Hi, the rental firm that already hires out our jetting gear wants a sewer pipe inspection crawler for its fleet: a tethered, wheeled camera vehicle that films the inside of the pipe. Reckon on 200 a year. Hire crews knock the camera on ledges, drag the thing out by its cable when it dies and hose it down afterwards. The depots must be able to change wheels and outside wear parts with hand tools.

It has to work in clear bores from 250 to 600 mm with the lens on the pipe's centreline throughout, and get over 60 mm of silt in the 600s. The camera must look all the way round the wall and at least 90° to either side, and the driver needs a view backwards too. I want 12 m/min or better in every size, against 100 N of tether drag. Crews lower it down a manhole on a rope and turn it in a 1 m chamber, so keep the stiff length under 850 mm and the mass under 32 kg. It must be IP68, and they'll leave it under 4 m of water. Pipes are gas-tested and ventilated first, so it needs no explosion-proof rating. The firm keeps its reels, which give 110 V DC and 450 W over two cores that also carry the data.

Works cost should stay under 7,000 euros without reel and console. We have a general machine shop with sheet metal, grinding and assembly, and the usual suppliers for castings, mouldings, forgings, gears, heat treatment, electronics and catalogue parts. Can you work out a design?

## Design

**One chassis for a 250 and a 600**

The two ends of the bore range pull against each other. In a 250 everything rigid must pass a circle of 125 mm radius. In a 600 the belly must clear 60 mm of silt. Small wheels alone fail there: on 128 mm cones the axles ride 222 mm below the centreline, which leaves the keel only 33 mm over the invert. Tyres alone fail at the other end, as a track wide enough for stability won't enter a 250.

So I use both. Six rubber cones stay on the axles, and 200 x 50 pneumatic tyres bolt on outside the four corner ones for bores from 400 up. On tyres in a 600 the axles ride about 165 mm below centre, and the lowest parts between the tyres, the cones, clear the invert by 300 - 165 - 64 = 71 mm.

The lens must rise 19 mm above axle height in a 250 and 165 mm in a 600. A single-stage vertical mast loses: it needs 165 - 19 = 146 mm of stroke, and in the 250 there are only about 189 mm from keel to crown, which leaves too little for its guides and the head's mounting. A single arm would tip the head as it rises. A parallelogram keeps it level. With 310 mm links, 165 mm takes 32°, and the 50° of travel gives 237 mm. The links also set the head down ahead of the nose at axle height, with the back of its carrier in a scoop in the hull.

**Driving six wheels past an empty nose**

The scoop leaves no room for drives at the front, and the bay is 76 mm wide, so a motor 108 mm long can't lie across it. Two 42 mm planetary gearmotors lie lengthwise, facing each other, and each turns one middle axle through stock mitre gears. Six motors would cost more and need six seats. Spur gears in the hull's flanks take the drive fore and aft. One idler between two axles would have to be 147.5 - 37.5 = 110 mm across, in a gear bay 52.5 mm high. Three idlers of the same module 1.5 and 25 teeth fit, and one idler design serves twelve places. The gears are 16MnCr5, hobbed, hardened and ground in the bore.

Each motor gives 11.5 N m, about 10 after gears and seals. On tyres that is 2 x 10 / 0.095 = 210 N of pull against the 100 N asked. At 41 rpm the crawler makes 24 m/min on tyres and 16 on cones. The current limit sets a 15 N m peak. The middle gear passes all of it, so it is pressed on and has a 14 mm key: 15 / 0.0075 = 2,000 N over 14 x 2 mm, 71 MPa.

A tyre stands 61.5 mm outside its axle's outer bearing. A 5 g drop, flat on all four tyres, puts 29.2 x 9.81 x 5 / 4 = 358 N on each corner, so 22 N m on a 15 mm axle, 66 MPa. Landing on one tyre, four times that, is still to be worked out for axle and bearings. The axles are 420 stainless, hardened and ground where the seals run.

**A raised head that will be hit**

Head, carrier and lamps come to an estimated 4.6 kg, so the lift needs 4.6 x 9.81 x 0.31 = 14 N m when level. Two 75 N gas springs give back 2 x 75 x 0.034 = 5 N m there. At 50° their lever has grown to 116 mm and they give 17 N m against 9 of weight, so the drive then holds the head down with 8 N m. Both cases lie inside its 18 N m rating. That overbalance at the top stays open: springs of 50 N would cut it to 2 x 50 x 0.116 - 9 = 3 N m; a second hole in each upper link, 12 mm nearer the root, reduces it a little, but there the springs run out of stroke at about 49°, so whoever uses it first sets the upper limit switch to 47°, which takes 1 of the 1.5 mm in its slot.

A 2 N m gearmotor turns a single-start worm against a bronze sector of a 34-tooth wheel. The lead angle is 4.6°, under the friction angle of 5.7° at a friction of 0.1 in grease, so it holds without a brake. A rental head will be driven into ledges, so the sector sits on a 1:5 taper under a disc spring and slips at 28 N m, which is 90 N at the link ends, square to the links. A head-on knock on level links bypasses it, so their pivots must be sized for that. Lowered, the links rest on rubber buffers and spare the worm.

Roll is endless, through an 18-way slip ring in a hollow spindle. The motor's 0.09 N m through 8.8:1 gives 0.7 N m, and a friction clutch slips at 1.6. Tilt runs ±110° on 0.75 N m, through two idlers that bring the drive from a motor lying across the fork's base. A pin stops it about 5° beyond either end, so the wires can't wind up. Seal drag on both axes has to be measured.

**How it is made**

At 200 a year, tools for hull, carrier and fork castings would weigh on the cost, and porosity is a risk in housings that hold air. I mill them from 6061. The hull's bay is 80.5 mm deep, so its corners have a 10 mm radius for a stiff cutter. Round housings, hubs and lamp bodies are turned. Brackets and thin plates are laser cut, and bent where needed. Cone treads, at 1,200 a year, are worth a rubber mould; the rim halves are spun from DC01. Motors, bearings, seals, mitre gears, gas springs, slip ring, cameras and power modules are bought.

**Water, wires and getting back in**

Covers seal on O-rings in milled grooves, and shafts on double-lipped seals. Hull and head are filled with dry air to 0.5 bar over ambient. Four metres of water is 0.39 bar, and air filled at 20 °C still holds about 0.45 bar at 10 °C, so a leak at that depth blows outwards, and pressure sensors report it.

The tether's two cores bring 110 V and data. A 500 W converter makes 24 V. The bridges of the wheel and lift motors sit under the lid, which cools them. A sealed cable loops from the lift housing to the carrier. A rear camera sits between two tail lamps.

Assembly starts with the modules on the hull's floor, then motors, side covers with their gear trains, and tail. The lift drive is built on the lid, which is held 100 mm up while its leads are plugged in. Head and carrier come next, then links, bail, wheels and tether. A tyred wheel comes off inflated by four M6 bolts, and its spacer by four M5. A drive motor is slower: the gas springs' feet, the lid, the gear cover, for the left motor the control board, and that side's wheels, bail post and cover must come off.

**Against the brief**

- Bore 250 to 600 with the lens centred: met for the rigid parts on new treads, missed for the lift cable in a 250. There the middle hub caps clear the wall by about 1 mm, so worn treads must be changed early, and the slack loop of the cable will rub the crown. An angled plug on the lift housing and clips along one upper link must lay it lower, and the slack it needs at the link's two ends has to be worked out.
- 60 mm of silt: met, 71 mm, which leaves 11 for tyre squash under 72 N a wheel.
- View: met, endless roll, ±110° tilt and a rear camera, except in small bores: there the hoop's 16 mm bar crosses the lower part of the picture. It must sit lower, or the firm must say whether it may show.
- 12 m/min: met, 16 on cones.
- 100 N drag: met by torque. Grip is 25 x 9.81 x 0.5 = 123 N at a friction of 0.5; to be tested in slime. Below 0.41 it needs ballast or treads that grip better.
- Stiff length under 850 mm: met, 756 from hoop to plug shell. The 300 mm spring guard behind it bends; turning with it in the 1 m chamber is to be tested.
- Mass under 32 kg: budget 25 kg, though the parts may add up to about 29.2; to be weighed.
- IP68 at 4 m, and hosing down: to be tested.
- 110 V, 450 W: met. Steady running takes about 262 W on the 24 V side. With every drive at its peak, a limit of 6.5 A on each wheel motor would draw 462 W from the line, 12 W too much. So each is limited to 5.4 A, the next step its bridge offers, which makes 462 x 14.3 / 16.5 = 400 W and costs about 3 N m of peak torque. The data link isn't shown: the modem must match the reels', which the firm has to name.
- No explosion-proof rating: used, as the motors have brushes.
- Hauling out dead: a brake resistor takes the motors' current and two wire ropes take the pull; to be tested. The ropes have aluminium ferrules and no thimbles, so they are wear parts.
- Depot work: met for wheels, ropes and cable, and for cone treads with their hubs. The camera's window is pressed in, so depots need spare faceplates.
- 7,000 euros: not costed; parts and machining must be priced before release. Billet without casting tools, brushed catalogue motors, stock mitre gears and the repeated idler serve it.

The front hoop is a guard only, so crews must lift by the bail, which swings up only with the camera lowered. How it hangs, and how the bail takes jerks on the rope, is to be tested. Some will grab the hoop all the same and hang the whole crawler on it, 29.2 x 9.81 = 287 N. Brackets of 6.35 mm plate with 16 mm tongues would yield at about 180 N on the tip. So the plate is 9.5 mm thick, the tongues are 20 mm wide and the hoop is a 16 mm bar, for about 0.5 kg more. At the rear hoop screws each tongue takes 287 / 2 x 0.168 = 24 N m on 14.5 x 9.5 mm, 110 MPa, and the bar takes about as much at its front screw holes. 304 yields at 205 MPa and breaks at 515, which is 4.7 times the load, where lifting gear needs 4. A grab at one corner puts about half as much again on that side, 160 MPa, still below yield, but 515 / 160 = 3.2 misses the 4. Tongues 24 mm wide would reach 4.1; they and a bar as much stronger have yet to be drawn, then tested there with 4 x 287 = 1,150 N.

I haven't yet put the new cable run into the model that follows, and it holds up its release.

design.py (build123d, millimetres) builds the pieces and their assembly, and ends with product, the parts list, where each made piece names the folder of its shop programs. Its other words: bodies: what moves as one, the first standing still; joins: how the copies of a body hold; joints: a tree, each at 0 in the pose drawn; stops: copies that meet at the end of a range; loops: pins that close a linkage; couples: gears, screws, belts and cables; rolls: how it runs on the floor; cables: drawn only; order: each copy with the way it comes from, and how far; show: about six seconds of the product at work; along: threaded on before the wire is fixed; yearly: how many are made in a year; spec: the ratings, loads, sizes and flows of such a product; drives: what moves each axis; tools: tool points with their payload. Part 1 of 5:

FILE: design.py
"""Six-wheel sewer inspection crawler with a parallelogram camera lift and a roll-and-tilt zoom head.

x points to the crawler's left, y to its tail, z up. Hull pieces have their origin over the middle axle, carrier pieces
on the roll axis at the carrier's front face, head pieces where roll and tilt axes cross. Round pieces stand on z.
"""
from math import acos, asin, atan2, cos, degrees, hypot, pi, radians, sin, sqrt, tan

from build123d import *


LEFT, RIGHT, AFT, FORE, UP, DOWN = (1, 0, 0), (-1, 0, 0), (0, 1, 0), (0, -1, 0), (0, 0, 1), (0, 0, -1)
SIDES = ((1, LEFT), (-1, RIGHT))
PITCH = {2: 0.4, 2.5: 0.45, 3: 0.5, 4: 0.7, 5: 0.8, 6: 1.0}
CLEARANCE = {2: 2.4, 2.5: 2.9, 3: 3.4, 4: 4.5, 5: 5.5, 6: 6.6}
CAP_HEAD = {2: 3.8, 2.5: 4.5, 3: 5.5, 4: 7, 5: 8.5, 6: 10}
COUNTERBORE = {2: 4.4, 2.5: 5, 3: 6.2, 4: 7.6, 5: 9.2}
GROOVE = {1: (1.3, 0.75), 1.5: (2.0, 1.15), 2: (2.6, 1.55)}  # O-ring cord: width and depth of its groove
FIT = 0.04  # play of a located fit, off the shaft
OVERSIZE, GLUE_GAP = 0.08, 0.05  # of rings, bushes and seals that are pressed in; play of a glued seat
DOWEL_TIGHT, DOWEL_FREE = 3.98, 4.02  # reamed holes for dowels of 4
BEARINGS = {"6000": (10, 26, 8), "6001": (12, 28, 8), "6002": (15, 32, 9), "6801": (12, 21, 5), "6805": (25, 37, 7), "7900": (10, 22, 6)}
SEAT = {number: outside - 0.01 for number, (_, outside, _) in BEARINGS.items()}  # bored to M6

TYRE_R, WHEELBASE, TRACK_HALF, AXLE_Z = 95, 295, 140, -5
AXLE_Y = (-WHEELBASE / 2, 0, WHEELBASE / 2)
LIFT_POSE, LIFT_MAX, ROLL_POSE, TILT_MAX = 44.5, 50, 3, 110
VALVE_POSE = (60, 200, 165, 137)

# Hull
HULL_HALF, COVER_T = 60, 8
COVER_X = HULL_HALF + COVER_T
COVER_GAP = 0.4  # behind each side cover, so that the tail block seats on the hull alone
NOSE_Y, WALL_Y, LID_END, TAIL_Y = -223, -170, 180, 193
KEEL_Z, SEAM_Z, DECK_Z = -50, 39, 47
LID_T = DECK_Z - SEAM_Z
BROW_Y, BROW_Z, CHIN_Y, CHIN_Z = -192, 33, -201, -30
SCOOP_R, NICHE_R, SCOOP_Y, SCOOP_BEVEL = 41, 32, -188.5, 2.5
LUG_X, LUG_R, GAS_LOW = 44, 7.5, (-181, 58)
BAY_HALF, BAY_Y, FLOOR_Z, FLOOR_TAP = 38, (-154, 164), -41.5, 6.1
WELL_Y, WELL_Z = 31, -45  # the sump under the mitre gears, between the bulkheads
GEAR_BAY_X, GEAR_BAY_Y, GEAR_BAY_Z = 47, 170, (-34, 18.5)
WALL_POCKET_Y, WALL_LEFT = (46, GEAR_BAY_Y - 1.5), 3  # pockets that lighten the side walls and clear the stub axles' ends
LID_SCREWS = [(s * 47, y) for s in (1, -1) for y in (-150, -95, -45, 46, 120, 170)] + [(0, -164), (0, 174)]
POST_SCREWS = [(-60, 27), (-80, 27)]
COVER_SCREWS = [(y, 27) for y in (-112, 60, 110)] + [(y, -42) for y in (-112, -40, 40, 112)] + [(y, z) for y in (-192, 184) for z in (20, -26)]
BRACKET_SCREWS = [(54, 15), (54, -6)]
VALVE_Y = 154

# Drive train
MODULE, TEETH, GEAR_X = 1.5, 25, (50.5, 59.5)
GEAR_STEP = WHEELBASE / 8
IDLER_DROP = sqrt((MODULE * TEETH) ** 2 - GEAR_STEP ** 2)
TRAIN = [((k - 4) * GEAR_STEP, AXLE_Z - IDLER_DROP * (k % 2)) for k in range(9)]
IDLERS = [spot for k, spot in enumerate(TRAIN) if k % 4]
AXLE_BEARING_X, AXLE_SEAL_X, HUB_X, HUB_FACE_X = (60.5, 74), 85.5, 93.5, 110
AXLE_SHOULDER_X, AXLE_CONE = AXLE_BEARING_X[1] + BEARINGS["6002"][2], (17.7, 3)  # small end and length of the cone that opens the seal's lips, to DIN 3760
HOUSING_D, HOUSING_FLANGE, HOUSING_PCD = 38, 5.5, 47
GEAR_HUB_X, CLIP_X, IDLER_BOSS_X = 48.5, 47.15, 50.3
GEAR_KEY, DRIVE_KEY, MITRE_KEY = (10, 53.75), (14, 51.75), (12, 25.2)
HUB_KEY_X, PINION_KEY_Z = 102.5, 18
MOTOR_SHAFT_D = 11.97  # 12 f7: both bearings slide on by hand, so no fitting force passes the gearbox
MITRE_MODULE, MITRE_TEETH, MITRE_BACK, MITRE_SET, MOTOR_X = 2, 20, 29, 25.8, 4
SHIM_T, MITRE_CLIP_X = 1, (17.75, 18.85)  # the shims behind the mitre gears set their mesh
WALL_BORE, WALL_BEARING_X = 44, MOTOR_X + MITRE_BACK + SHIM_T  # the mitre wheel passes this bore, and its bearing closes it
BULKHEAD_Y, MOTOR_PCD = (MITRE_BACK + SHIM_T, 40), 35
BULKHEAD_Z = (FLOOR_Z + 0.5, -15, 19)  # its underside, clear of the floor; the sill of its cable way; its top
GEAR_COVER_T, GEAR_COVER_SCREWS = 1.52, [(x, sum(BULKHEAD_Y) / 2) for x in (-10, 30)]
SILL_X = -18
PINION_POST_Y, PINION_FOOT_Z = (3, 12), (-41, -28)
PINION_POST_SCREWS, PINION_POST_DOWELS = ([(MOTOR_X + s * x, sum(PINION_FOOT_Z) / 2) for s in (1, -1)] for x in (5.5, 13))
BULKHEAD_SCREWS_Z, BULKHEAD_DOWELS_Z, PULL_DOWEL_D = (8, -22), (-2, -30), 6
PULL_DOWEL_TIGHT, PULL_DOWEL_FREE = PULL_DOWEL_D - 0.01, PULL_DOWEL_D + 0.02
STANDOFF_H, PCB_T = 60, 1.6
BOARD_Z = FLOOR_Z + STANDOFF_H  # the control board lies over the left motor; the drive board hangs under the lid, which cools it
CONTROL_BOARD, CONTROL_Y, DRIVE_BOARD, DRIVE_Y, BOARD_INSET = (68, 92), 90, (68, 72), -108, 4.5
HEAT_PAD, HEAT_GAP, PIN_ROOM = (42, 68, 0.5), 0.4, 3.5  # the pad between drive board and lid, and its seat; depth of the pockets over the sockets' pins
BRAKE_Y, BRAKE_SCREWS_X = -56, (-15, 15)
CONTROL_PLUGS = {"drive": (28, 23), "lift": (28, -2), "video server": (28, -24), "left encoder": (-29.5, 31), "right encoder": (-29.5, 19), "angle": (-29.5, 5), "lamps": (-29.5, -10), "camera": (-29.5, -24)}
DRIVE_PLUGS = {"supply": (-27.5, 0), "left": (-27.5, 14), "right": (-27.5, -14), "brake": (-27.5, 23.2), "lift": (29.5, 15), "control": (29.5, -5)}
MODULE_H = 12.7
MODULES = {"Converter": ((58, 61), (MOTOR_X, 90), [(s * 24.1, t * 25.4) for s in (1, -1) for t in (1, -1)]),  # size, place on the floor and holes; these are a half brick's
           "Line filter": ((56, 24), (MOTOR_X, 148), [(-24.1, 0), (24.1, 0)]), "Modem": ((37, 58), (15, -76), [(13, 24), (13, -24)]), "Video server": ((38, 38), (14.5, -129), [(13.5, 15), (13.5, -15)])}
PIN_ROW_X, PIN_Y, PIN_H = 24.1, (7.6, 17.8), 5  # the half brick's two rows of pins stand on either side of the motor: 110 V on the left, 24 V on the right

# Wheels
CONE_R, CONE_PARTING, HUB_R, PILOT_R, CONE_GROOVES = 64, 87.5, 28, 13, 24
HUB_PCD, RIM_PCD, RIM_T, RIM_HOLE, BEAD_R, RIM_R, RIM_DEPTH = 42, 63, 1.52, 36, 47, 55, 22
TREAD_BLOCKS, VALVE_R, WASHER_M6_T = 26, 39.5, 1.6
STUD_ANGLE, STUD_LEN, STUD_HOLE = 20, 8, 5.5  # four studs behind the outer half hold the rim shut, on the crawler or off it

# Lift
LINK, LINK_T, LINK_BEVEL = 310, 7, 1.2
SHAFT, LOW_PIVOT = (96, 83), (63, 63)
BOX_HALF, BOX_Y, BOX_TOP, STEP_Y, STEP_TOP, STEP_HALF, FOOT_T = 36, (-20, 134), 102, -36, 77, 30, 5.5
ROOM_HALF, ROOM_Y, ROOM_TOP = 24.5, (-29, 121), BOX_TOP - 2.5
STEP_BEVEL, STEP_BEVEL_X, STEP_BEVEL_Y = 2.9, STEP_HALF + 0.4, BOX_Y[0] - 3.5  # the bevel along the step's sides runs out before the tall part
FOOT_HALF = 43.3
FOOT_SCREWS = [(s * 39.5, y) for s in (1, -1) for y in (16, 76)] + [(s * 34.5, -36) for s in (1, -1)]
BOX_SCREWS, BOX_SEAT = [(x, 128) for x in (-27, 0, 27)], 30.5
UPPER_X, LOWER_X, ROOT_X, JOG = BOX_HALF + 1, 64, (47, 58), (38, 76)
GAS_ARM, GAS_EYE_X, GAS_BODY, GAS_SHUT, GAS_STROKE = (116, 10), (49, 59), (24, 143), 163, 80
GAS_SPARE = 12  # a second hole for the gas spring, nearer the root
POST_PLAY, WASHER_T, FLANGE_T, FLANGE_PCD, FLANGE_ANGLE = 0.3, 3.7, 6, 26.4, 50
PIVOT_TAP, ROOT_TAP = 8, 10
WORM_MODULE, SECTOR_TEETH, WORM_DROP, WORM_Y = 1.5, 34, 35, (86, 107)
WORM_D = 18.84
WORM_HELIX = degrees(asin(WORM_MODULE / WORM_D))
WORM_LEAD = pi * WORM_MODULE / cos(radians(WORM_HELIX))
WORM_Z = SHAFT[1] - WORM_DROP
PLATE_Y, FRAME_Y, FRAME_TOP, RAIL_X, RAIL_SCREWS_Y = (67, 73), (113, 120.7), 60.5, 20.2, (88, 104)
SUMP_Y, SUMP_HALF, SUMP_Z, PLATE_SCREWS_Z = (PLATE_Y[1] + BEARINGS["7900"][2], FRAME_Y[0]), 12, WORM_Z - 11.7, WORM_Z + 3
SECTOR_HALF, MAGNET_R, SWITCH_X, SWITCH_H = 6, 20, -15.5, 7
SWITCH_LEAD, SWITCH_PLAY = 2.5, 1.5  # a Hall switch trips so far before the magnet is on its centre; its slot sets it by so much either way
SWITCH_Y = [SHAFT[0] + s * (MAGNET_R * sin(radians(LIFT_MAX / 2)) + SWITCH_LEAD) for s in (-1, 1)]
TAPER_D, TAPER, TAPER_X = 18.8, 1 / 5, (-8, 5)  # the lift's cone clutch
ROOT_HEX, ROOT_D = 9, 10.2  # the shaft's ends, thin enough to pass the seals' lips
FRAME_DOWELS = [(s * RAIL_X, sum(RAIL_SCREWS_Y) / 2) for s in (1, -1)]  # they take the worm's thrust
LIFT_SOCKET_Y, NOTCH_Y = -20, -8

# Bail, hoop and tail
BAIL_PIVOT, POST_X, BOW_Y, BOW_CENTRE_Y, BOW_Z, BOW = (-70, 59), (72, 78), 48, 172, 65, (7.938, 9.525)
BAIL_X, BAIL_SWING, STOP_R, STOP_ANGLE, STOP_D = POST_X[1] + 1 + POST_PLAY / 2, 100, 16, 300, 6
BOW_R = BAIL_X + LINK_T / 2
BOW_SCREWS_Y, BAR_Y, BAR_T = (56, 68, 80), 201, 3.04
BAR_X = sqrt(BOW_R ** 2 - (BAR_Y - BOW_CENTRE_Y) ** 2)
BRACKET_T, BRACKET_X, BRACKET_TOP, BRACKET_Z = 9.525, (41, 69), 25, -26.3
BRACKET_BEND = 14.3  # the least radius for this plate
HOOP_D, HOOP_R, HOOP_Z, HOOP_Y, HOOP_LAP_Y, HOOP_SCREWS_Y = 15.875, 81, -39.8, (-274, -370), -309, (-283, -302)
TAIL_END, TAIL_HALF, TAIL_LOW, NOTCH_HALF, NOTCH_Z, PLUG_Z = 223, 66, -42, 40, -6, -25
TAIL_LAMP_X, TAIL_LAMP_Z, TAIL_BEVEL = 35, 13, 1.5
TAIL_SLOT = (64, 12)  # the plugs of the tail lamps and the rear camera pass it
TAIL_SCREWS, LEG_SCREWS = [(x, 33.5) for x in (-34, 0, 34)], [(s * 49, z) for s in (1, -1) for z in (-13, -32)]
TOW_X, TOW_Y, TOW_Z = 60.5, 218, -14  # the pins of the tow links
TOW_PINS = [(s * TOW_X, TOW_Y) for s in (1, -1)]
SOCKET_SCREWS = [(s * 13, t * 13) for s in (1, -1) for t in (1, -1)]  # the square flange of a circular socket with an M24 coupling
REST_Y, REST_SCREWS_X = 207, (-17, 17)
SHELL_Y, SHELL_R, SHELL_SCREWS = 234, 22.5, [(s * 17.5, y) for s in (1, -1) for y in (11, 35)]

# Lamps
LAMP_BORE, LAMP_MOUTH, GLASS_T, REFLECTOR_H, LAMP_WIRE_R, LAMP_WIRE_D = 26, 22, 3, 13.2, 9, 6
LAMP_SEAL, LAMP_BOARD_D = GROOVE[2][1], 23.2
LAMP_DEPTH = LAMP_SEAL + GLASS_T + REFLECTOR_H  # the reflector stands on the bore's floor, round the board, and is the seat of the glass
RIM_RING, SMALL_RING, WIRE_RING, GROMMET_LEN = 29, 4, 6.5, 11  # bores of the O-rings round a lamp, a screw and a wire way; the grommet reaches across the joint behind each lamp

# Carrier, pod and side lamps
CARRIER_TIP, CARRIER_LEN, CARRIER_R, CARRIER_FLOOR = (17.5, 68), 58, 34, 30  # lower pivot; length; belly; floor of the gear room
CARRIER_UPPER = (CARRIER_TIP[0] + SHAFT[0] - LOW_PIVOT[0], CARRIER_TIP[1] + SHAFT[1] - LOW_PIVOT[1])
CROWN_Z, CROWN_R, BACK_T = 106, 95, 5
BACK_SCREWS = [(s * x, z) for s in (1, -1) for x, z in ((20, 97), (31.6, 70), (31.6, 25), (21.3, -21.3))]
POD_LEN, POD_PLATE_T, POD_LAMP, POD_HOLLOW_R, POD_EAR_X = 26, 5, (31, 76), 62, 56
POD_SCREWS = [(s * x, z) for s in (1, -1) for x, z in ((18, 99.5), (POD_EAR_X, POD_LAMP[1]), (32.5, 57.5))] + [(0, 66)]
POD_BOLTS, POD_DOWELS = [(-10, POD_LAMP[1]), (10, POD_LAMP[1])], [(-24, 92), (24, 92)]  # the dowels keep the pod 2 mm off the rolling head
SIDE_LAMP, SIDE_LAMP_R, SIDE_LAMP_LEN, ARM_T, ARM_SCREWS_Z = (73, 32), 17.5, 27, 10, (-20.5, 20.5)
LAMP_WAY_X, LAMP_WAY_D, LAMP_WAY_Y = 19.5, 9, 1.5  # a side lamp's plug turns the corner in this bore
ROLL_MODULE, ROLL_TEETH, ROLL_GEAR_Y = 1, (44, 20), (34, 38)
ROLL_SEAL, ROLL_CONE = (30, 40, 5), (27.2, 2.7)  # small end and length of the cone that opens its lips, to DIN 3760
FINE_MODULE, FINE_TEETH, FINE_Y = 0.5, (56, 14), (31, 33.5)  # the roll drive's first stage
ROLL_IDLER_Z = ROLL_MODULE * sum(ROLL_TEETH) / 2
ROLL_MOTOR_Z = ROLL_IDLER_Z + FINE_MODULE * sum(FINE_TEETH) / 2
HOME_D, HOME_LEN, ROLL_HOME, ROLL_HOME_Y, TILT_HOME_Y = 5, 7, (19, 23), 3, 20  # Hall switches that see a magnet in fork and barrel through the wall
HEAD_BOARD, HEAD_BOARD_Z, BOSS_Y = (46, 54), 51, 51
HEAD_PLUGS = {"lift": (-0.9, 13), "supply": (10, 13), "left pod": (12, 6), "right pod": (-12, 6), "motor": (0, 5), "left side": (19, -7), "right side": (-19, -7), "slip ring": (0, -22.5), "home": (8, 22)}
FACE_PLUG, LASER_PADS, LASER_PINS = (-23, 9), (8, 36), (-1.2, 1.2)
MOUNT_X, MOUNT_Y, SIDE_MOUNT = 13, (50, -19), (19, 93)  # M3 holes for accessories: in the crowns of carrier and pod, and in the carrier's sides
MOUNT_Z = CROWN_Z - CROWN_R + sqrt(CROWN_R ** 2 - (MOUNT_X - 2) ** 2)
CARRIER_SOCKET_Z, HEAD_VALVE = 82, (16, 10)

# Head
HEAD_GAP, FORK_BACK, FORK_GAP, FORK_R = 2, 117, 64, 46
ARM_X, CHEEK_HALF, CHEEK_R = (38, 50), 29, 60
CHEEK_SCREWS = [(y, s * 24) for s in (1, -1) for y in (-3, 54, 110)] + [(-25, 0)]
CHEEK_FLOOR, TILT_GEAR_X = 47, (48, 53)
TILT_MODULE, TILT_TEETH = 0.8, (38, 18)
TILT_STOP_R, TILT_STOP_ANGLE, TILT_STOP_GROOVE = 10, TILT_MAX + 3, (4.763, 56.4)  # the pin that keeps the wires from winding up; width and floor of its groove
TILT_Y = [TILT_MODULE * n for n in (0, TILT_TEETH[0], 2 * TILT_TEETH[0], 2 * TILT_TEETH[0] + sum(TILT_TEETH) / 2)]
SPINDLE_PCD, MOTOR_PLATE_T, MOTOR_PLATE_SCREWS, SMALL_MOTOR_PCD = 41, 2.28, [(-10.5, 15), (10.5, 15)], 17
TILT_MOTOR_LEN, ROLL_MOTOR_LEN, SPINDLE_BORE, WIRE_WAY_Y, HEAD_SOCKET_Y = 72, 22, 14, 103.2, (44, 54)
FACE_Y, FACE_T, FACE_R, FACE_HALF, COLLAR_Y, BARREL_R, BARREL_END = -32, 11, 53, 37, -6, 43, 56
FACE_BACK = FACE_Y + FACE_T
RECESS_Y, RECESS_R, RECESS_HALF = -11, 46, 29.5
FACE_SCREWS = [(s * x, t * z) for s in (1, -1) for t in (1, -1) for x, z in ((9.5, 49.7), (31.5, 39.6), (34.4, 13.5))]
FACE_LEDS, LASERS = [(s * 17, t * 38.5) for s in (1, -1) for t in (1, -1)], [(0, 32), (0, -32)]
LENS_SEAT, LENS_GLAND_D, LASER_GLAND_D = 5, 9.2, 8.8  # depth of a lens's shoulder; bores of the O-rings round its stem and round a laser
GLAND_DEPTH, GLAND_RING, GLAND_LEAD = 2.8, 1.9, (1, 20)  # of those bores: depth, place of the ring, and length and angle of the lead-in to ISO 3601-2
FACE_BOARD_SCREWS = [(s * 22.5, t * 21) for s in (1, -1) for t in (1, -1)]
WINDOW_D, APERTURE_D, FINS, TRUNNION_SET_X = 47, 42, range(-24, 25, 8), 26
CAMERA_PLATE_SCREWS, CAMERA_SCREWS = [(s * 10, t * 30) for s in (1, -1) for t in (1, -1)], [(-14, 17), (14, -17)]


# ---------------------------------------------------------------- sketches and features
def polar(r, angle):
    return r * cos(radians(angle)), r * sin(radians(angle))


def circle_of(pcd, count, start=0):
    return [polar(pcd / 2, start + k * 360 / count) for k in range(count)]


def spun(angle):
    return Rot(0, 0, angle)


def shape(corners):
    """A polygon; a third number rounds that corner."""
    points = [c[:2] for c in corners]
    if sum(a[0] * b[1] - a[1] * b[0] for a, b in zip(points, points[1:] + points[:1])) < 0:
        points.reverse()
    with BuildSketch() as s:
        Polygon(*points, align=None)
        for c in corners:
            if len(c) > 2:
                fillet(s.vertices().sort_by_distance((c[0], c[1], 0))[0], c[2])
    return s.sketch


def mirrored(corners):
    """A polygon from its half on +u."""
    return shape(corners + [(-c[0], *c[1:]) for c in reversed(corners)])


def frame(u0, u1, v0, v1, r=0):
    with BuildSketch() as s:
        with Locations(((u0 + u1) / 2, (v0 + v1) / 2)):
            RectangleRounded(abs(u1 - u0), abs(v1 - v0), r) if r else Rectangle(abs(u1 - u0), abs(v1 - v0))
    return s.sketch


def disc(d, *spots):
    with BuildSketch() as s:
        with Locations(*(spots or [(0, 0)])):
            Circle(d / 2)
    return s.sketch


def slot(a, b, width):
    with BuildSketch() as s:
        SlotCenterPoint(((a[0] + b[0]) / 2, (a[1] + b[1]) / 2), b, width)
    return s.sketch


def keyhole(half, top, r):
    """Round below the origin, square with rounded corners above it."""
    with BuildSketch() as s:
        Circle(half)
        add(shape([(-half, 0), (half, 0), (half, top, r), (-half, top, r)] if r else [(-half, 0), (half, 0), (half, top), (-half, top)]))
    return s.sketch


def flatted(r, half, corner=0):
    """A circle with a flat on each side."""
    with BuildSketch() as s:
        Circle(r)
        Rectangle(2 * half, 2 * r + 2, mode=Mode.INTERSECT)
        if corner:
            fillet([v for v in s.vertices() if abs(v.Y) > 1], corner)
    return s.sketch


def grown(sketch, by):
    return Sketch([Face(sketch.faces()[0].outer_wire().offset_2d(by))])


def slab(axis, a, b, sketch, mode=Mode.ADD):
    """Extrudes from a to b along an axis. The sketch lies in (y, z), (x, z) or (x, y)."""
    plane = {"x": Plane.YZ.offset(min(a, b)), "y": Plane.XZ.offset(-max(a, b)), "z": Plane.XY.offset(min(a, b))}[axis]
    extrude(plane * sketch, amount=abs(b - a), dir=plane.z_dir, mode=mode)


def pocket(axis, a, b, sketch):
    slab(axis, a, b, sketch, Mode.SUBTRACT)


def trim(axis, sketch):
    slab(axis, -400, 400, sketch, Mode.INTERSECT)


def spin(profile, axis="z", mode=Mode.ADD):
    """Revolves (radius, place along the axis) corners."""
    revolve((Plane.XZ if axis == "z" else Plane.XY) * shape(profile), Axis.Z if axis == "z" else Axis.Y, mode=mode)


def on(axis, at, spots):
    """Spots of a sketch as points in space."""
    return [{"x": (at, u, v), "y": (u, at, v), "z": (u, v, at)}[axis] for u, v in spots]


def seats(points, way):
    return [Location(Plane(p, z_dir=way)) for p in points]


def drill(points, way, d, depth):
    """Holes into the face that looks along way."""
    with Locations(*seats(points, way)):
        Cylinder(d / 2, depth, align=(Align.CENTER, Align.CENTER, Align.MAX), mode=Mode.SUBTRACT)


def tap(points, way, m, depth):
    """Blind tapped holes, with the pilot that the tap needs under its tip."""
    drill(points, way, m - PITCH[m], depth + 1.6 * PITCH[m])
    drill(points, way, m, depth)


def bolt_holes(points, way, m, depth, counterbore=0):
    drill(points, way, CLEARANCE[m], depth)
    if counterbore:
        drill(points, way, COUNTERBORE[m], counterbore)


def countersink(points, way, d, mouth):
    with Locations(*seats(points, way)):
        Cone(d / 2, mouth / 2, (mouth - d) / 2, align=(Align.CENTER, Align.CENTER, Align.MAX), mode=Mode.SUBTRACT)


def lead_in(points, way, d, depth, angle=45):
    """The mouth of a bore: 45 degrees for a bearing, 20 or 30 for an O-ring."""
    with Locations(*seats(points, way)):
        Cone(d / 2, d / 2 + depth * tan(radians(angle)), depth, align=(Align.CENTER, Align.CENTER, Align.MAX), mode=Mode.SUBTRACT)


def sunk_holes(points, way, m, depth):
    drill(points, way, CLEARANCE[m], depth)
    countersink(points, way, CLEARANCE[m], 2.24 * m)


def seal_groove(axis, at, inward, path, cord):
    width, depth = GROOVE[cord]
    pocket(axis, at, at + inward * depth, Sketch([Face(grown(path, width / 2).wires()[0], [grown(path, -width / 2).wires()[0]])]))


def keyway(bore, width, z0, z1):
    """DIN 6885 keyway in a hub, toward +x."""
    pocket("z", z0, z1, frame(0, keyway_to(bore, width), -width / 2, width / 2))


def keyway_to(bore, width):
    return bore / 2 + {4: 1.8, 5: 2.3}[width]


def key_floor(d, width):
    return d / 2 - {4: 2.5, 5: 3}[width]


def keyseat(d, width, length, z):
    """DIN 6885 keyseat in a shaft on z, toward +x."""
    pocket("x", key_floor(d, width), d, slot((0, z - (length - width) / 2), (0, z + (length - width) / 2), width))


def square_keyseat(d, width, key):
    """For a square-ended key, by its length and place: the cutter runs on past both ends."""
    keyseat(d, width, key[0] + width, key[1])


def hexagon(across_flats):
    return shape(circle_of(across_flats / cos(pi / 6), 6))


def flank(module, teeth, backlash, r, helix=0):
    """Half the angle that an involute tooth takes at radius r."""
    pitch_r = module * teeth / 2 / cos(radians(helix))
    base_r = pitch_r * cos(radians(20))
    involute = lambda a: tan(a) - a
    return degrees(pi / 2 / teeth - backlash / 2 / pitch_r + involute(radians(20)) - involute(acos(min(1, base_r / r))))


def cog(module, teeth, backlash):
    """An involute gear's outline, with a tooth on +x."""
    pitch_r = module * teeth / 2
    root, tip = pitch_r - 1.25 * module, pitch_r + module
    foot = max(root, pitch_r * cos(radians(20)))
    edges = []
    for k in range(teeth):
        at = lambda r, side, n=k: polar(r, n * 360 / teeth + side * flank(module, teeth, backlash, r))
        for side in (-1, 1):
            edges.append(Edge.make_three_point_arc(at(foot, side), at(pitch_r, side), at(tip, side)))
            if foot > root:
                edges.append(Edge.make_line(at(root, side), at(foot, side)))
        edges += [Edge.make_three_point_arc(at(tip, -1), polar(tip, k * 360 / teeth), at(tip, 1)), Edge.make_line(at(root, 1), at(root, -1, k + 1))]
    return Sketch([Face(Wire(edges))])


def meshed(phase, teeth, other_teeth, toward):
    """Where a tooth of the next gear stands, whose centre lies toward that angle."""
    return toward + 180 + ((toward - phase) * teeth / 360 - 0.5) * 360 / other_teeth


def turned(profile):
    with BuildPart() as p:
        spin(profile)
    return p.part


def tube(bore, outside, z0, z1):
    return [(bore / 2, z0), (outside / 2, z0), (outside / 2, z1), (bore / 2, z1)]


# ---------------------------------------------------------------- hull
def lid_seal_path():
    return frame(-BAY_HALF - 3.3, BAY_HALF + 3.3, BAY_Y[0] - 3.3, BAY_Y[1] + 3.3, 13.3)


def socket_seal_path():
    return disc(26, (0, PLUG_Z))


def gear_bay(by=0):
    return frame(-GEAR_BAY_Y - by, GEAR_BAY_Y + by, GEAR_BAY_Z[0] - by, GEAR_BAY_Z[1] + by, 18 + by)


def tail_slot():
    length, width = TAIL_SLOT
    return slot(((width - length) / 2, TAIL_LAMP_Z), ((length - width) / 2, TAIL_LAMP_Z), width)


def well():
    return frame(-BAY_HALF, BAY_HALF, -WELL_Y, WELL_Y, 10)


def board_holes(size, y=0):
    return [(s * (size[0] / 2 - BOARD_INSET), y + t * (size[1] / 2 - BOARD_INSET)) for s in (1, -1) for t in (1, -1)]


STANDOFFS = board_holes(CONTROL_BOARD, CONTROL_Y)
MODULE_SCREWS = [(x + u, y + v) for _, (x, y), holes in MODULES.values() for u, v in holes]
UNDER_LID_SCREWS = board_holes(DRIVE_BOARD, DRIVE_Y) + [(x, BRAKE_Y) for x in BRAKE_SCREWS_X]


def deck_section():
    return mirrored([(HULL_HALF, KEEL_Z), (HULL_HALF, SEAM_Z), (HULL_HALF - LID_T, DECK_Z)])


NOSE = [(BROW_Y, DECK_Z), (NOSE_Y, BROW_Z, 6), (NOSE_Y, CHIN_Z, 6), (CHIN_Y, KEEL_Z, 6)]


def make_hull():
    with BuildPart() as p:
        slab("x", -HULL_HALF, HULL_HALF, shape([(TAIL_Y, KEEL_Z), (TAIL_Y, DECK_Z), (LID_END, DECK_Z), (LID_END, SEAM_Z), (WALL_Y, SEAM_Z), (WALL_Y, DECK_Z), *NOSE]))
        trim("y", deck_section())
        for s, _ in SIDES:  # lugs for the gas springs
            slab("x", s * NICHE_R, s * LUG_X, shape([(SCOOP_Y, SEAM_Z), (SCOOP_Y + 2 * LUG_R, SEAM_Z), (SCOOP_Y + 2 * LUG_R, GAS_LOW[1]), (SCOOP_Y, GAS_LOW[1])]))
            slab("x", s * NICHE_R, s * LUG_X, disc(2 * LUG_R, GAS_LOW))
        # the scoop that takes the lowered carrier, and the niche behind it
        pocket("y", NOSE_Y, SCOOP_Y, keyhole(SCOOP_R, 80, 0))
        lead_in([(0, NOSE_Y, 0)], FORE, 2 * SCOOP_R, SCOOP_BEVEL)
        pocket("z", 0, DECK_Z, mirrored([(SCOOP_R + SCOOP_BEVEL, NOSE_Y), (SCOOP_R, NOSE_Y + SCOOP_BEVEL)]))
        with BuildPart(mode=Mode.SUBTRACT) as niche:
            slab("y", SCOOP_Y, WALL_Y, keyhole(NICHE_R, 80, 0))
            fillet([e for e in niche.edges().group_by(Axis.Y)[-1] if e.center().Z < 79], 8)
        pocket("z", SEAM_Z, DECK_Z, frame(-NICHE_R, NICHE_R, SCOOP_Y, WALL_Y))  # the niche's round ends at the seam, in no feather edge
        pocket("z", FLOOR_Z, SEAM_Z, frame(-BAY_HALF, BAY_HALF, *BAY_Y, 10))
        pocket("z", WELL_Z, FLOOR_Z, well())
        tap(on("z", FLOOR_Z, MODULE_SCREWS + STANDOFFS), UP, 3, FLOOR_TAP)
        seal_groove("z", SEAM_Z, -1, lid_seal_path(), 2)
        tap(on("z", SEAM_Z, LID_SCREWS), UP, 4, 9.2)
        for s, way in SIDES:
            pocket("x", s * GEAR_BAY_X, s * HULL_HALF, gear_bay())
            for end in (1, -1):
                pocket("x", s * (BAY_HALF + WALL_LEFT), s * GEAR_BAY_X, frame(*[end * y for y in WALL_POCKET_Y], GEAR_BAY_Z[0] + 1.5, GEAR_BAY_Z[1] - 1.5, 16.5))
            slab("x", s * BAY_HALF, s * IDLER_BOSS_X, disc(12, *IDLERS))  # bosses that carry the idler pins' inner ends
            drill(on("x", s * IDLER_BOSS_X, IDLERS), way, 8, 6)
            seal_groove("x", s * HULL_HALF, -s, gear_bay(2.8), 1.5)
            tap(on("x", s * HULL_HALF, COVER_SCREWS + POST_SCREWS), way, 4, 9.5)
            drill([(s * GEAR_BAY_X, 0, AXLE_Z)], way, WALL_BORE, GEAR_BAY_X - BAY_HALF)
            lead_in([(s * GEAR_BAY_X, 0, AXLE_Z)], way, WALL_BORE, 0.8)
            drill(on("x", s * GEAR_BAY_X, [(s * sum(BULKHEAD_Y) / 2, z) for z in BULKHEAD_DOWELS_Z]), way, PULL_DOWEL_FREE, GEAR_BAY_X - BAY_HALF)
            bolt_holes(on("x", s * GEAR_BAY_X, [(s * sum(BULKHEAD_Y) / 2, z) for z in BULKHEAD_SCREWS_Z]), way, 4, GEAR_BAY_X - BAY_HALF, 4)
            drill([(s * LUG_X, *GAS_LOW)], way, 5, LUG_X - NICHE_R)
            tap(on("y", NOSE_Y, [(s * x, z) for x, z in BRACKET_SCREWS]), FORE, 6, 11.5)
        tap(on("y", TAIL_Y, TAIL_SCREWS), AFT, 4, 8)
        tap(on("y", TAIL_Y, LEG_SCREWS), AFT, 5, 9.5)
        drill([(0, TAIL_Y, PLUG_Z)], AFT, 22, TAIL_Y - BAY_Y[1])
        seal_groove("y", TAIL_Y, -1, socket_seal_path(), 1.5)
        tap(on("y", TAIL_Y, [(x, PLUG_Z + z) for x, z in SOCKET_SCREWS]), AFT, 3, 7)
        pocket("y", BAY_Y[1] - 2, TAIL_Y, tail_slot())
    return p.part


def pin_pockets():
    """Over the pins of the drive board's sockets, between its corner screws."""
    half, reach = DRIVE_BOARD[0] / 2 + 1, DRIVE_BOARD[1] / 2 - BOARD_INSET - 3.7
    return [frame(s * (HEAT_PAD[0] / 2 + 1), s * half, DRIVE_Y - reach, DRIVE_Y + reach, 4.2) for s in (1, -1)]


def heat_pad_seat():
    half, reach = DRIVE_BOARD[0] / 2 - BOARD_INSET - 3.7, DRIVE_BOARD[1] / 2 + 1
    return frame(-half, half, DRIVE_Y - reach, DRIVE_Y + reach, 4.2)


def make_lid():
    with BuildPart() as p:
        slab("z", SEAM_Z, DECK_Z, frame(-HULL_HALF, HULL_HALF, WALL_Y + 0.2, LID_END - 0.2))
        trim("y", deck_section())
        pocket("z", SEAM_Z, DECK_Z, mirrored([(23, ROOM_Y[0] + 1, 4.5), (23, 50, 4.5), (17.5, 60), (17.5, ROOM_Y[1] + 0.5, 4.5)]))  # the lift drive and its leads hang through
        drill(on("z", DECK_Z, FRAME_DOWELS), UP, DOWEL_TIGHT, 5.5)
        pocket("z", SEAM_Z, SEAM_Z + HEAT_GAP, heat_pad_seat())
        for room_for_pins in pin_pockets():
            pocket("z", SEAM_Z, SEAM_Z + PIN_ROOM, room_for_pins)
        tap(on("z", SEAM_Z, UNDER_LID_SCREWS), DOWN, 3, 5.3)
        bolt_holes(on("z", DECK_Z, LID_SCREWS), UP, 4, LID_T, 4)
        tap(on("z", DECK_Z, FOOT_SCREWS + BOX_SCREWS + [(s * RAIL_X, y) for s, _ in SIDES for y in RAIL_SCREWS_Y]), UP, 3, 5.3)
        drill([(0, VALVE_Y, DECK_Z)], UP, 8, LID_T)
    return p.part


def side_cover(s):
    way = (s, 0, 0)
    with BuildPart() as p:
        slab("x", s * HULL_HALF, s * COVER_X, shape([(TAIL_Y - COVER_GAP, KEEL_Z), (TAIL_Y - COVER_GAP, DECK_Z), *NOSE]))
        outer = p.faces().sort_by(Axis.X)[-1 if s > 0 else 0]
        chamfer([e for e in outer.edges() if e.center().Y < TAIL_Y - 1], 3)
        trim("y", shape([(s * x, z) for x, z in ((HULL_HALF, KEEL_Z), (HULL_HALF + 2, KEEL_Z), (COVER_X, KEEL_Z + 6), (COVER_X, SEAM_Z - 6), (HULL_HALF + 2, SEAM_Z), (HULL_HALF, SEAM_Z))]))
        drill(on("x", s * COVER_X, [(y, AXLE_Z) for y in AXLE_Y]), way, HOUSING_D, COVER_T)
        lead_in(on("x", s * COVER_X, [(y, AXLE_Z) for y in AXLE_Y]), way, HOUSING_D, 1.2, 30)
        tap(on("x", s * COVER_X, [(y + u, AXLE_Z + v) for y in AXLE_Y for u, v in circle_of(HOUSING_PCD, 6, 30)]), way, 3, 5.3)
        bolt_holes(on("x", s * COVER_X, COVER_SCREWS), way, 4, COVER_T, 4)
        bolt_holes(on("x", s * COVER_X, POST_SCREWS), way, 4, COVER_T)
        drill(on("x", s * HULL_HALF, IDLERS), (-s, 0, 0), 8, 6)
    return p.part


def make_left_cover():
    return side_cover(1)


def make_right_cover():
    return side_cover(-1)


# ---------------------------------------------------------------- wheel drives
def make_standoff():
    with BuildPart() as p:
        slab("z", 0, STANDOFF_H, spun(30) * hexagon(5.5))
        slab("z", -5, 0, disc(3))
        drill([(0, 0, STANDOFF_H)], UP, 3, 8)
    return p.part


def make_heat_pad():
    width, length, thickness = HEAT_PAD
    with BuildPart() as p:
        slab("z", 0, thickness, frame(-width / 2, width / 2, -length / 2, length / 2))
    return p.part


def make_brake_resistor():
    with BuildPart() as p:
        slab("z", 0, PCB_T, frame(-19, 19, -12.5, 12.5, 4))
        slab("z", PCB_T, 12, frame(-11, 11, -12.5, 12.5, 1))
        bolt_holes([(x, 0, PCB_T) for x in BRAKE_SCREWS_X], UP, 3, PCB_T)
    return p.part


def make_bulkhead():
    """Each goes into the hull by itself. Its dowels set its place on the wall that it is screwed to, and take the pinion's tooth force; the two bulkheads wall off the mitre gears' sump."""
    (front, back), middle, (low, sill, top) = BULKHEAD_Y, sum(BULKHEAD_Y) / 2, BULKHEAD_Z
    with BuildPart() as p:
        slab("y", front, back, shape([(1 - BAY_HALF, low), (BAY_HALF, low), (BAY_HALF, top), (SILL_X, top), (SILL_X, sill, 6), (1 - BAY_HALF, sill)]))
        drill([(MOTOR_X, back, AXLE_Z)], AFT, SEAT["6001"], back - front)
        for y, way in ((front, FORE), (back, AFT)):
            lead_in([(MOTOR_X, y, AXLE_Z)], way, SEAT["6001"], 0.4)
        bolt_holes(on("y", back, [(MOTOR_X + u, AXLE_Z + v) for u, v in circle_of(MOTOR_PCD, 4, 45)]), AFT, 4, back - front)
        bolt_holes(on("y", back, PINION_POST_SCREWS), AFT, 5, back - front)
        drill(on("y", back, PINION_POST_DOWELS), AFT, DOWEL_TIGHT, back - front)
        tap(on("x", BAY_HALF, [(middle, z) for z in BULKHEAD_SCREWS_Z]), LEFT, 4, 8.5)
        drill(on("x", BAY_HALF, [(middle, z) for z in BULKHEAD_DOWELS_Z]), LEFT, PULL_DOWEL_TIGHT, 9)
        tap(on("z", top, GEAR_COVER_SCREWS), UP, 3, 5.5)
    return p.part


def make_gear_cover():
    """Lies on both bulkheads, over the mitre gears; the cables cross on it."""
    edge, back, notch = BAY_HALF - 0.5, BULKHEAD_Y[1], BULKHEAD_Y[0] - 7
    half = [(edge, back, 2), (SILL_X, back, 2), (SILL_X, notch, 4), (-edge, notch, 2)]
    with BuildPart() as p:
        slab("z", 0, GEAR_COVER_T, shape(half + [(-x, -y, r) for x, y, r in half]))
        bolt_holes([(s * x, s * y, GEAR_COVER_T) for s, _ in SIDES for x, y in GEAR_COVER_SCREWS], UP, 3, GEAR_COVER_T)
    return p.part


def pinion_foot():
    return frame(MOTOR_X - 17, MOTOR_X + 17, *PINION_FOOT_Z)


def make_pinion_post():
    """Reaches under the mitre pinion and carries the nose of its shaft."""
    front, back = PINION_POST_Y
    with BuildPart() as p:
        slab("y", front, BULKHEAD_Y[0], pinion_foot())
        slab("y", front, back, disc(24, (MOTOR_X, AXLE_Z)))
        slab("y", front, back, Pos(MOTOR_X, 0) * mirrored([(17, PINION_FOOT_Z[1]), (12, PINION_FOOT_Z[1] + 6, 12), (12, AXLE_Z)]))
        drill([(MOTOR_X, back, AXLE_Z)], AFT, SEAT["6801"], BEARINGS["6801"][2])
        drill([(MOTOR_X, back, AXLE_Z)], AFT, 17, back - front)
        lead_in([(MOTOR_X, back, AXLE_Z)], AFT, SEAT["6801"], 0.4)
        tap(on("y", BULKHEAD_Y[0], PINION_POST_SCREWS), AFT, 5, 11.5)
        drill(on("y", BULKHEAD_Y[0], PINION_POST_DOWELS), AFT, DOWEL_FREE, 7)
    return p.part


WALL_RING = [(SEAT["6002"] / 2 + 0.4, WALL_BEARING_X), (WALL_BORE / 2 - 1, WALL_BEARING_X), ((WALL_BORE - FIT) / 2, WALL_BEARING_X + 2), ((WALL_BORE - FIT) / 2, GEAR_BAY_X), (14, GEAR_BAY_X),
             (14, WALL_BEARING_X + 9), (SEAT["6002"] / 2, WALL_BEARING_X + 9), (SEAT["6002"] / 2, WALL_BEARING_X + 0.4)]
AXLE_SPACER = tube(15.1, 19, AXLE_BEARING_X[0] + 9, AXLE_BEARING_X[1])  # backs the outer bearing's inner ring while the axle is pressed in


def make_wall_ring():
    return turned(WALL_RING)


def make_axle_spacer():
    return turned(AXLE_SPACER)


def make_drive_motor():
    with BuildPart() as p:
        spin([(6.2, 1.2), (11, 1.2), (11, 2), (13.97, 2), (13.97, 0), (21, 0), (21, -46), (20, -46), (20, -100), (16, -100), (16, -108), (0, -108), (0, -6), (6.2, -6)])
        drill(on("z", 0, circle_of(MOTOR_PCD, 4, 45)), UP, 4, 8)
    return p.part


def motor_shaft(d, root, length, flat_from):
    with BuildPart() as p:
        spin(tube(0, d, -root, length))
        pocket("z", flat_from, length, frame(d / 2 - 0.5, d, -d, d))
    return p.part


def make_drive_shaft():
    with BuildPart() as p:
        spin(tube(0, MOTOR_SHAFT_D, -5.9, 34))
        keyseat(12, 4, 18, PINION_KEY_Z)
    return p.part


def mitre_gear(bore, key_width, first_tooth):
    """A stock mitre gear; its apex is the origin, its hub toward +z."""
    pitch_r, m = MITRE_MODULE * MITRE_TEETH / 2, MITRE_MODULE
    cone = pitch_r * sqrt(2)
    inner = 1 - 9 / cone
    back = lambda h: (pitch_r + h / sqrt(2), pitch_r - h / sqrt(2))
    virtual = MITRE_TEETH * sqrt(2)
    corners = []
    for side, heights in ((-1, (-1.4, -0.6, 0, 0.5, 0.95)), (1, (0.95, 0.5, 0, -0.6, -1.4))):
        for h in heights:
            r, z = back(h * m)
            corners.append(Vector(r, side * (cone + h * m) * radians(flank(m, virtual, 0.22, cone + h * m)), z))
    tooth = Solid.make_loft([Wire.make_polygon([c * k for c in corners]) for k in (0.998, inner + 0.002)], ruled=True)
    root_r, root_z = back(-1.3 * m)
    with BuildPart() as p:
        spin([(bore / 2, root_z * inner), (root_r * inner, root_z * inner), (root_r, root_z), back(-1.6 * m), (13, back(-1.6 * m)[1]), (13, MITRE_BACK), (bore / 2, MITRE_BACK)])
        with PolarLocations(0, MITRE_TEETH, start_angle=first_tooth):
            add(tooth)
        keyway(bore, key_width, 0, MITRE_BACK)
        drill([(0, 13, MITRE_SET)], AFT, 4, 13)
    return p.part


def make_mitre_pinion():
    return mitre_gear(12, 4, 180 / MITRE_TEETH)


def make_mitre_wheel():
    return mitre_gear(15, 5, 0)


def axle_housing_profile():
    r, flange, inner, outer = HOUSING_D / 2 - FIT / 2, COVER_X + HOUSING_FLANGE, AXLE_BEARING_X[0], AXLE_BEARING_X[1]
    groove, seat = HOUSING_D / 2 - GROOVE[1.5][1], SEAT["6002"] / 2
    return [(16.4, inner), (r - 0.5, inner), (r, inner + 0.5), (r, 63), (groove, 63), (groove, 65), (r, 65), (r, COVER_X), (28, COVER_X), (28, flange - 0.8), (27.2, flange), (19.5, flange),
            (19.5, HUB_X - 1.8), (18.7, HUB_X - 1), (16.4, HUB_X - 1), (seat, HUB_X - 1.4), (seat, outer), (14, outer), (14, inner + 9), (seat, inner + 9), (seat, inner + 0.4)]


def make_axle_housing():
    with BuildPart() as p:
        spin(axle_housing_profile())
        bolt_holes(on("z", COVER_X + HOUSING_FLANGE, circle_of(HOUSING_PCD, 6, 30)), UP, 3, HOUSING_FLANGE)
    return p.part


AXLE_END = HUB_FACE_X + 1.7


def axle_profile(driven, stock=0):
    """The clip of a drive axle lies beyond its mitre wheel, where nothing bends it. stock is left for grinding."""
    (a, b), floor, start = (MITRE_CLIP_X, 7.15, MITRE_CLIP_X[0] - 1.1) if driven else ((CLIP_X, GEAR_HUB_X), 6, CLIP_X - 3)
    seat, track, r = 7.5 + stock, 10 + stock, 8 - FIT / 2 + stock
    cone = AXLE_CONE[1] * (2 * track - AXLE_CONE[0]) / (20 - AXLE_CONE[0])
    return [(0, start), (7.1, start), (seat, start + 0.4 + stock), (seat, a), (floor, a), (floor, b), (seat, b), (seat, AXLE_SHOULDER_X), (AXLE_CONE[0] / 2, AXLE_SHOULDER_X),
            (track, AXLE_SHOULDER_X + cone), (track, HUB_X), (r, HUB_X), (r, AXLE_END - 0.5 - stock), (r - 0.5 - stock, AXLE_END), (0, AXLE_END)]


def axle_keys(driven):
    """The mitre wheel's keyseat runs out at the axle's end."""
    return [DRIVE_KEY, (MITRE_KEY[0] + 4, MITRE_KEY[1] - 2)] if driven else [GEAR_KEY]


def axle(driven):
    with BuildPart() as p:
        spin(axle_profile(driven))
        tap([(0, 0, AXLE_END)], UP, 5, 11)
        keyseat(16, 5, 16, HUB_KEY_X)
        for square in axle_keys(driven):
            square_keyseat(15, 5, square)
    return p.part


def make_stub_axle():
    return axle(False)


def make_drive_axle():
    return axle(True)


GEAR_BACKLASH, GEAR_BORE, IDLER_BORE = 0.12, 15.03, SEAT["6000"]
DRIVE_GEAR_BORE, DRIVE_HUB_X = 14.985, WALL_BEARING_X + 9  # a side's whole torque passes this gear: it is pressed on, and its hub fills the room between the bearings

def axle_gear_profile(driven, stock=0):
    r, tip = (DRIVE_GEAR_BORE if driven else GEAR_BORE) / 2 - stock, MODULE * (TEETH + 2) / 2
    start = DRIVE_HUB_X if driven else GEAR_HUB_X
    nose = [(10.5, start), (10.5, start + 0.5), (12.5, start + 1.5), (12.5, GEAR_HUB_X)] if driven else [(13, start)]
    return [(r + 0.4, start), *nose, (14, GEAR_X[0]), (tip, GEAR_X[0]), (tip, GEAR_X[1]), (10, GEAR_X[1]), (10, AXLE_BEARING_X[0]), (r + 0.4, AXLE_BEARING_X[0]), (r, AXLE_BEARING_X[0] - 0.4), (r, start + 0.4)]


def idler_profile(stock=0):
    r, tip = IDLER_BORE / 2 - stock, MODULE * (TEETH + 2) / 2
    return [(r + 0.4, GEAR_X[0]), (tip, GEAR_X[0]), (tip, GEAR_X[1]), (11.5, GEAR_X[1]), (11.5, GEAR_X[0] + 8), (r, GEAR_X[0] + 8), (r, GEAR_X[0] + 0.4)]


def cut_teeth(module, teeth, backlash, z0, z1):
    """Takes the tooth gaps out of a blank."""
    pocket("z", z0, z1, Sketch([Face(Wire.make_circle(module * (teeth + 4) / 2), [cog(module, teeth, backlash).wires()[0]])]))


def axle_gear(driven):
    with BuildPart() as p:
        spin(axle_gear_profile(driven))
        keyway(15, 5, DRIVE_HUB_X, AXLE_BEARING_X[0])
        cut_teeth(MODULE, TEETH, GEAR_BACKLASH, *GEAR_X)
    return p.part


def make_axle_gear():
    return axle_gear(False)


def make_drive_gear():
    return axle_gear(True)


def make_idler():
    with BuildPart() as p:
        spin(idler_profile())
        cut_teeth(MODULE, TEETH, GEAR_BACKLASH, *GEAR_X)
    return p.part


IDLER_PIN = [(0, IDLER_BOSS_X - 5), (3.4, IDLER_BOSS_X - 5), (4 - FIT / 2, IDLER_BOSS_X - 4.4), (4 - FIT / 2, GEAR_X[0]), (4.6, GEAR_X[0]), (5, GEAR_X[0] + 0.4), (5, GEAR_X[0] + 8), (6.8, GEAR_X[0] + 8), (6.8, HULL_HALF),
             (4.02, HULL_HALF), (4.02, HULL_HALF + 5.1), (3.6, HULL_HALF + 5.5), (0, HULL_HALF + 5.5)]


def make_idler_pin():
    return turned(IDLER_PIN)


# ---------------------------------------------------------------- wheels
HUB = [(8.5, HUB_X), (20.5, HUB_X), (20.5, CONE_PARTING - 3), (41, CONE_PARTING - 3), (42, CONE_PARTING - 2), (42, CONE_PARTING), (HUB_R, CONE_PARTING), (HUB_R, HUB_FACE_X - 0.5), (HUB_R - 0.5, HUB_FACE_X), (PILOT_R - FIT / 2, HUB_FACE_X),
       (PILOT_R - FIT / 2, HUB_FACE_X + 1.6), (PILOT_R - 0.4, HUB_FACE_X + 2), (8, HUB_FACE_X + 2), (8, HUB_X + 0.5)]
CAP_RIM, CAP_TOP = HUB_FACE_X + 1.8, HUB_FACE_X + 4.5  # low enough for the treads to carry in a bore of 250
HUB_CAP = [(2.75, HUB_FACE_X + 2.2), (PILOT_R, HUB_FACE_X + 2.2), (PILOT_R, HUB_FACE_X), (35, HUB_FACE_X), (35, CAP_RIM), (25.5, CAP_TOP), (2.75, CAP_TOP)]
WEB_X = TRACK_HALF - RIM_T
WAIST_R, WAIST_X = 28.5, (HUB_FACE_X + 3, HUB_FACE_X + 12)
SPACER = [(0, WEB_X - 2), (PILOT_R, WEB_X - 2), (PILOT_R, HUB_FACE_X), (36.5, HUB_FACE_X), (37.5, HUB_FACE_X + 1), (37.5, WAIST_X[0]), (WAIST_R, WAIST_X[0]), (WAIST_R, WAIST_X[1]), (37.5, WAIST_X[1]),
          (37.5, WEB_X - 0.6), (36.9, WEB_X), (RIM_HOLE / 2 - 0.15, WEB_X), (RIM_HOLE / 2 - 0.15, TRACK_HALF + RIM_T - 0.4), (RIM_HOLE / 2 - 0.55, TRACK_HALF + RIM_T), (0, TRACK_HALF + RIM_T)]


def hub(m, count, start, depth):
    with BuildPart() as p:
        spin(HUB)
        keyway(16, 5, HUB_X, HUB_FACE_X + 2)
        tap(on("z", HUB_FACE_X, circle_of(HUB_PCD, count, start)), UP, m, depth)
    return p.part


def make_middle_hub():
    return hub(3, 5, 0, 9)


def make_corner_hub():
    return hub(5, 4, 0, 11)


def make_hub_cap():
    with BuildPart() as p:
        spin(HUB_CAP)
        bolt_holes(on("z", CAP_TOP, circle_of(HUB_PCD, 5)), UP, 3, 7, 2)
    return p.part


def make_wheel_spacer():
    with BuildPart() as p:
        spin(SPACER)
        bolt_holes(on("z", TRACK_HALF + RIM_T, circle_of(HUB_PCD, 4)), UP, 5, 40, TRACK_HALF + RIM_T - HUB_FACE_X - 11)
        tap(on("z", WEB_X, circle_of(RIM_PCD, 4, 45)), UP, 6, 12)
        drill(on("z", WEB_X, circle_of(RIM_PCD, 4, STUD_ANGLE)), UP, 9.5, STUD_LEN - 1)  # covers the rim's nuts
    return p.part


def make_cone_tread():
    with BuildPart() as p:
        spin([(HUB_R + 0.05, CONE_PARTING), (CONE_R, CONE_PARTING), (CONE_R - 0.3, CONE_PARTING + 7, 3), (36, HUB_FACE_X), (HUB_R + 0.05, HUB_FACE_X)])
        groove = extrude(Plane.XZ * shape([(CONE_R - 3, CONE_PARTING - 1), (CONE_R + 2, CONE_PARTING - 1), (CONE_R + 2, HUB_FACE_X + 1), (38, HUB_FACE_X + 1), (38, HUB_FACE_X - 4.2), (CONE_R - 3.2, CONE_PARTING + 5.5)]),
                         amount=2.2, both=True, mode=Mode.PRIVATE)
        with PolarLocations(0, CONE_GROOVES):
            add(groove, mode=Mode.SUBTRACT)
    return p.part


WEB_BEND, LIP_BEND = 6.5, 4
RIM_SECTION = [(RIM_HOLE / 2, 0), (BEAD_R - 0.5, 0, WEB_BEND + RIM_T), (BEAD_R, RIM_DEPTH - RIM_T - 0.6, LIP_BEND), (RIM_R, RIM_DEPTH - RIM_T), (RIM_R - 0.1, RIM_DEPTH),
               (BEAD_R - RIM_T + 0.03, RIM_DEPTH - 0.7, LIP_BEND + RIM_T), (BEAD_R - 0.46 - RIM_T, RIM_T, WEB_BEND), (RIM_HOLE / 2, RIM_T)]


def rim_holes():
    bolt_holes(on("z", RIM_T, circle_of(RIM_PCD, 4, 45)), UP, 6, RIM_T)
    drill([(VALVE_R, 0, 8)], UP, 11, 8)


def make_rim_half():
    with BuildPart() as p:
        spin(RIM_SECTION)
        rim_holes()
    return p.part


def make_inner_rim_half():
    with BuildPart() as p:
        spin(RIM_SECTION)
        rim_holes()
        drill(on("z", RIM_T, circle_of(RIM_PCD, 4, -STUD_ANGLE)), UP, STUD_HOLE, RIM_T)
    return p.part


def make_rim_stud():
    return turned([(0, 0), (2.5, 0), (2.5, 0.8), (2, 0.8), (2, STUD_LEN - 0.4), (1.6, STUD_LEN), (0, STUD_LEN)])


def make_rim_nut():
    with BuildPart() as p:
        slab("z", 0, 3.2, shape(circle_of(7 / cos(pi / 6), 6)))
        spin([(0, 3.2), (3.4, 3.2), (3.4, 4.4), (2.8, 5), (0, 5)])
        drill([(0, 0, 5)], UP, 4, 5)
    return p.part


def make_spring_washer():
    with BuildPart() as p:
        spin(tube(6.1, 11.8, 0, WASHER_M6_T))
        pocket("z", 0, WASHER_M6_T, frame(0, 7, -0.3, 0.3))
    return p.part


TREAD_ROWS = ((TYRE_R, 0, 0), (TYRE_R - 1.8, 10.4, 17), (TYRE_R - 7, 19.8, 42))  # each row of blocks: radius, offset and lean of its face
WHISKER_D = 1


def make_tyre():
    with BuildPart() as p:
        with BuildSketch(Plane.XZ):
            with BuildLine():
                for s in (1, -1):
                    Polyline((TYRE_R - 7, 0), (TYRE_R - 7.5, s * 9), (TYRE_R - 14, s * 18), (69, s * 22), (BEAD_R + 4, s * 14), (BEAD_R, s * 14), (BEAD_R, s * 16.5), (BEAD_R + 3.4, s * 20.1), (RIM_R + 0.6, s * 20.6), (RIM_R + 1.5, s * 22.5))
                    ThreePointArc((RIM_R + 1.5, s * 22.5), (70, s * 27), (TYRE_R - 14, s * 24))
                    Polyline((TYRE_R - 14, s * 24), (TYRE_R - 5.2, s * 15), (TYRE_R - 2.2, s * 5), (TYRE_R - 2.2, 0))
            make_face()
        revolve(axis=Axis.Z)
        blocks = []
        for row in range(-2, 3):  # five staggered rows of diamond blocks
            (r, z, lean), s, half = TREAD_ROWS[abs(row)], -1 if row < 0 else 1, 10.3 - 0.4 * abs(row)
            face = Plane((r, 0, s * z), x_dir=AFT, z_dir=(cos(radians(lean)), 0, s * sin(radians(lean))))
            diamond = shape([(half, -1.7), (half, 1.7), (0, 6.8), (-half, 1.7), (-half, -1.7), (0, -6.8)])
            blocks.append(Rot(0, 0, row % 2 * 180 / TREAD_BLOCKS) * extrude(face * diamond, amount=-5, mode=Mode.PRIVATE).solid())
            if abs(row) == 2:  # the mould's vents leave whiskers on shoulder and wall
                blocks.append(extrude(face.offset(-1) * disc(WHISKER_D), amount=10, mode=Mode.PRIVATE).solid())
        with PolarLocations(0, TREAD_BLOCKS):
            add(blocks)
        for s in (1, -1):
            slab("z", s * 26, s * 32, disc(WHISKER_D, *circle_of(140, TREAD_BLOCKS // 2)))
            spin([(61, s * 24), (63, s * 24), (63, s * 26.6), (61, s * 26)])  # the rib that shows that the bead is seated
    return p.part


def make_inner_tube():
    with BuildPart() as p:
        for wall, mode in ((0, Mode.ADD), (1.2, Mode.SUBTRACT)):
            half = [(BEAD_R + 1.5 + wall, 12.5 - wall), (69, 21.95 - wall), (TYRE_R - 14 - wall / 2, 17.95 - wall), (TYRE_R - 7.55 - wall, 9 - wall / 3)]
            spin(half + [(r, -z) for r, z in reversed(half)], mode=mode)
        drill([(BEAD_R + 4, 0, 0)], LEFT, 5.6, 4)
    return p.part


def make_tyre_valve():
    with BuildPart() as p:
        with BuildLine():
            path = FilletPolyline((BEAD_R + 2.7, 0, 0), (VALVE_R, 0, 0), (VALVE_R, 0, 7), (VALVE_R - 3.5, 0, 16), radius=4)
        with BuildSketch(Plane(path @ 0, z_dir=path % 0)):
            Circle(2.8)
        sweep()
        with BuildSketch(Plane(path @ 1, z_dir=path % 1)):
            RegularPolygon(4.6, 6)
        extrude(amount=9)
        slab("x", BEAD_R + 2.7, BEAD_R + 3.7, disc(12))
    return p.part


# ---------------------------------------------------------------- lift housing and worm drive
def room(by=0):
    return frame(-ROOM_HALF - by, ROOM_HALF + by, ROOM_Y[0] - by, ROOM_Y[1] + by, 6 + by)


FLANGE_SCREWS = circle_of(FLANGE_PCD, 3, FLANGE_ANGLE)
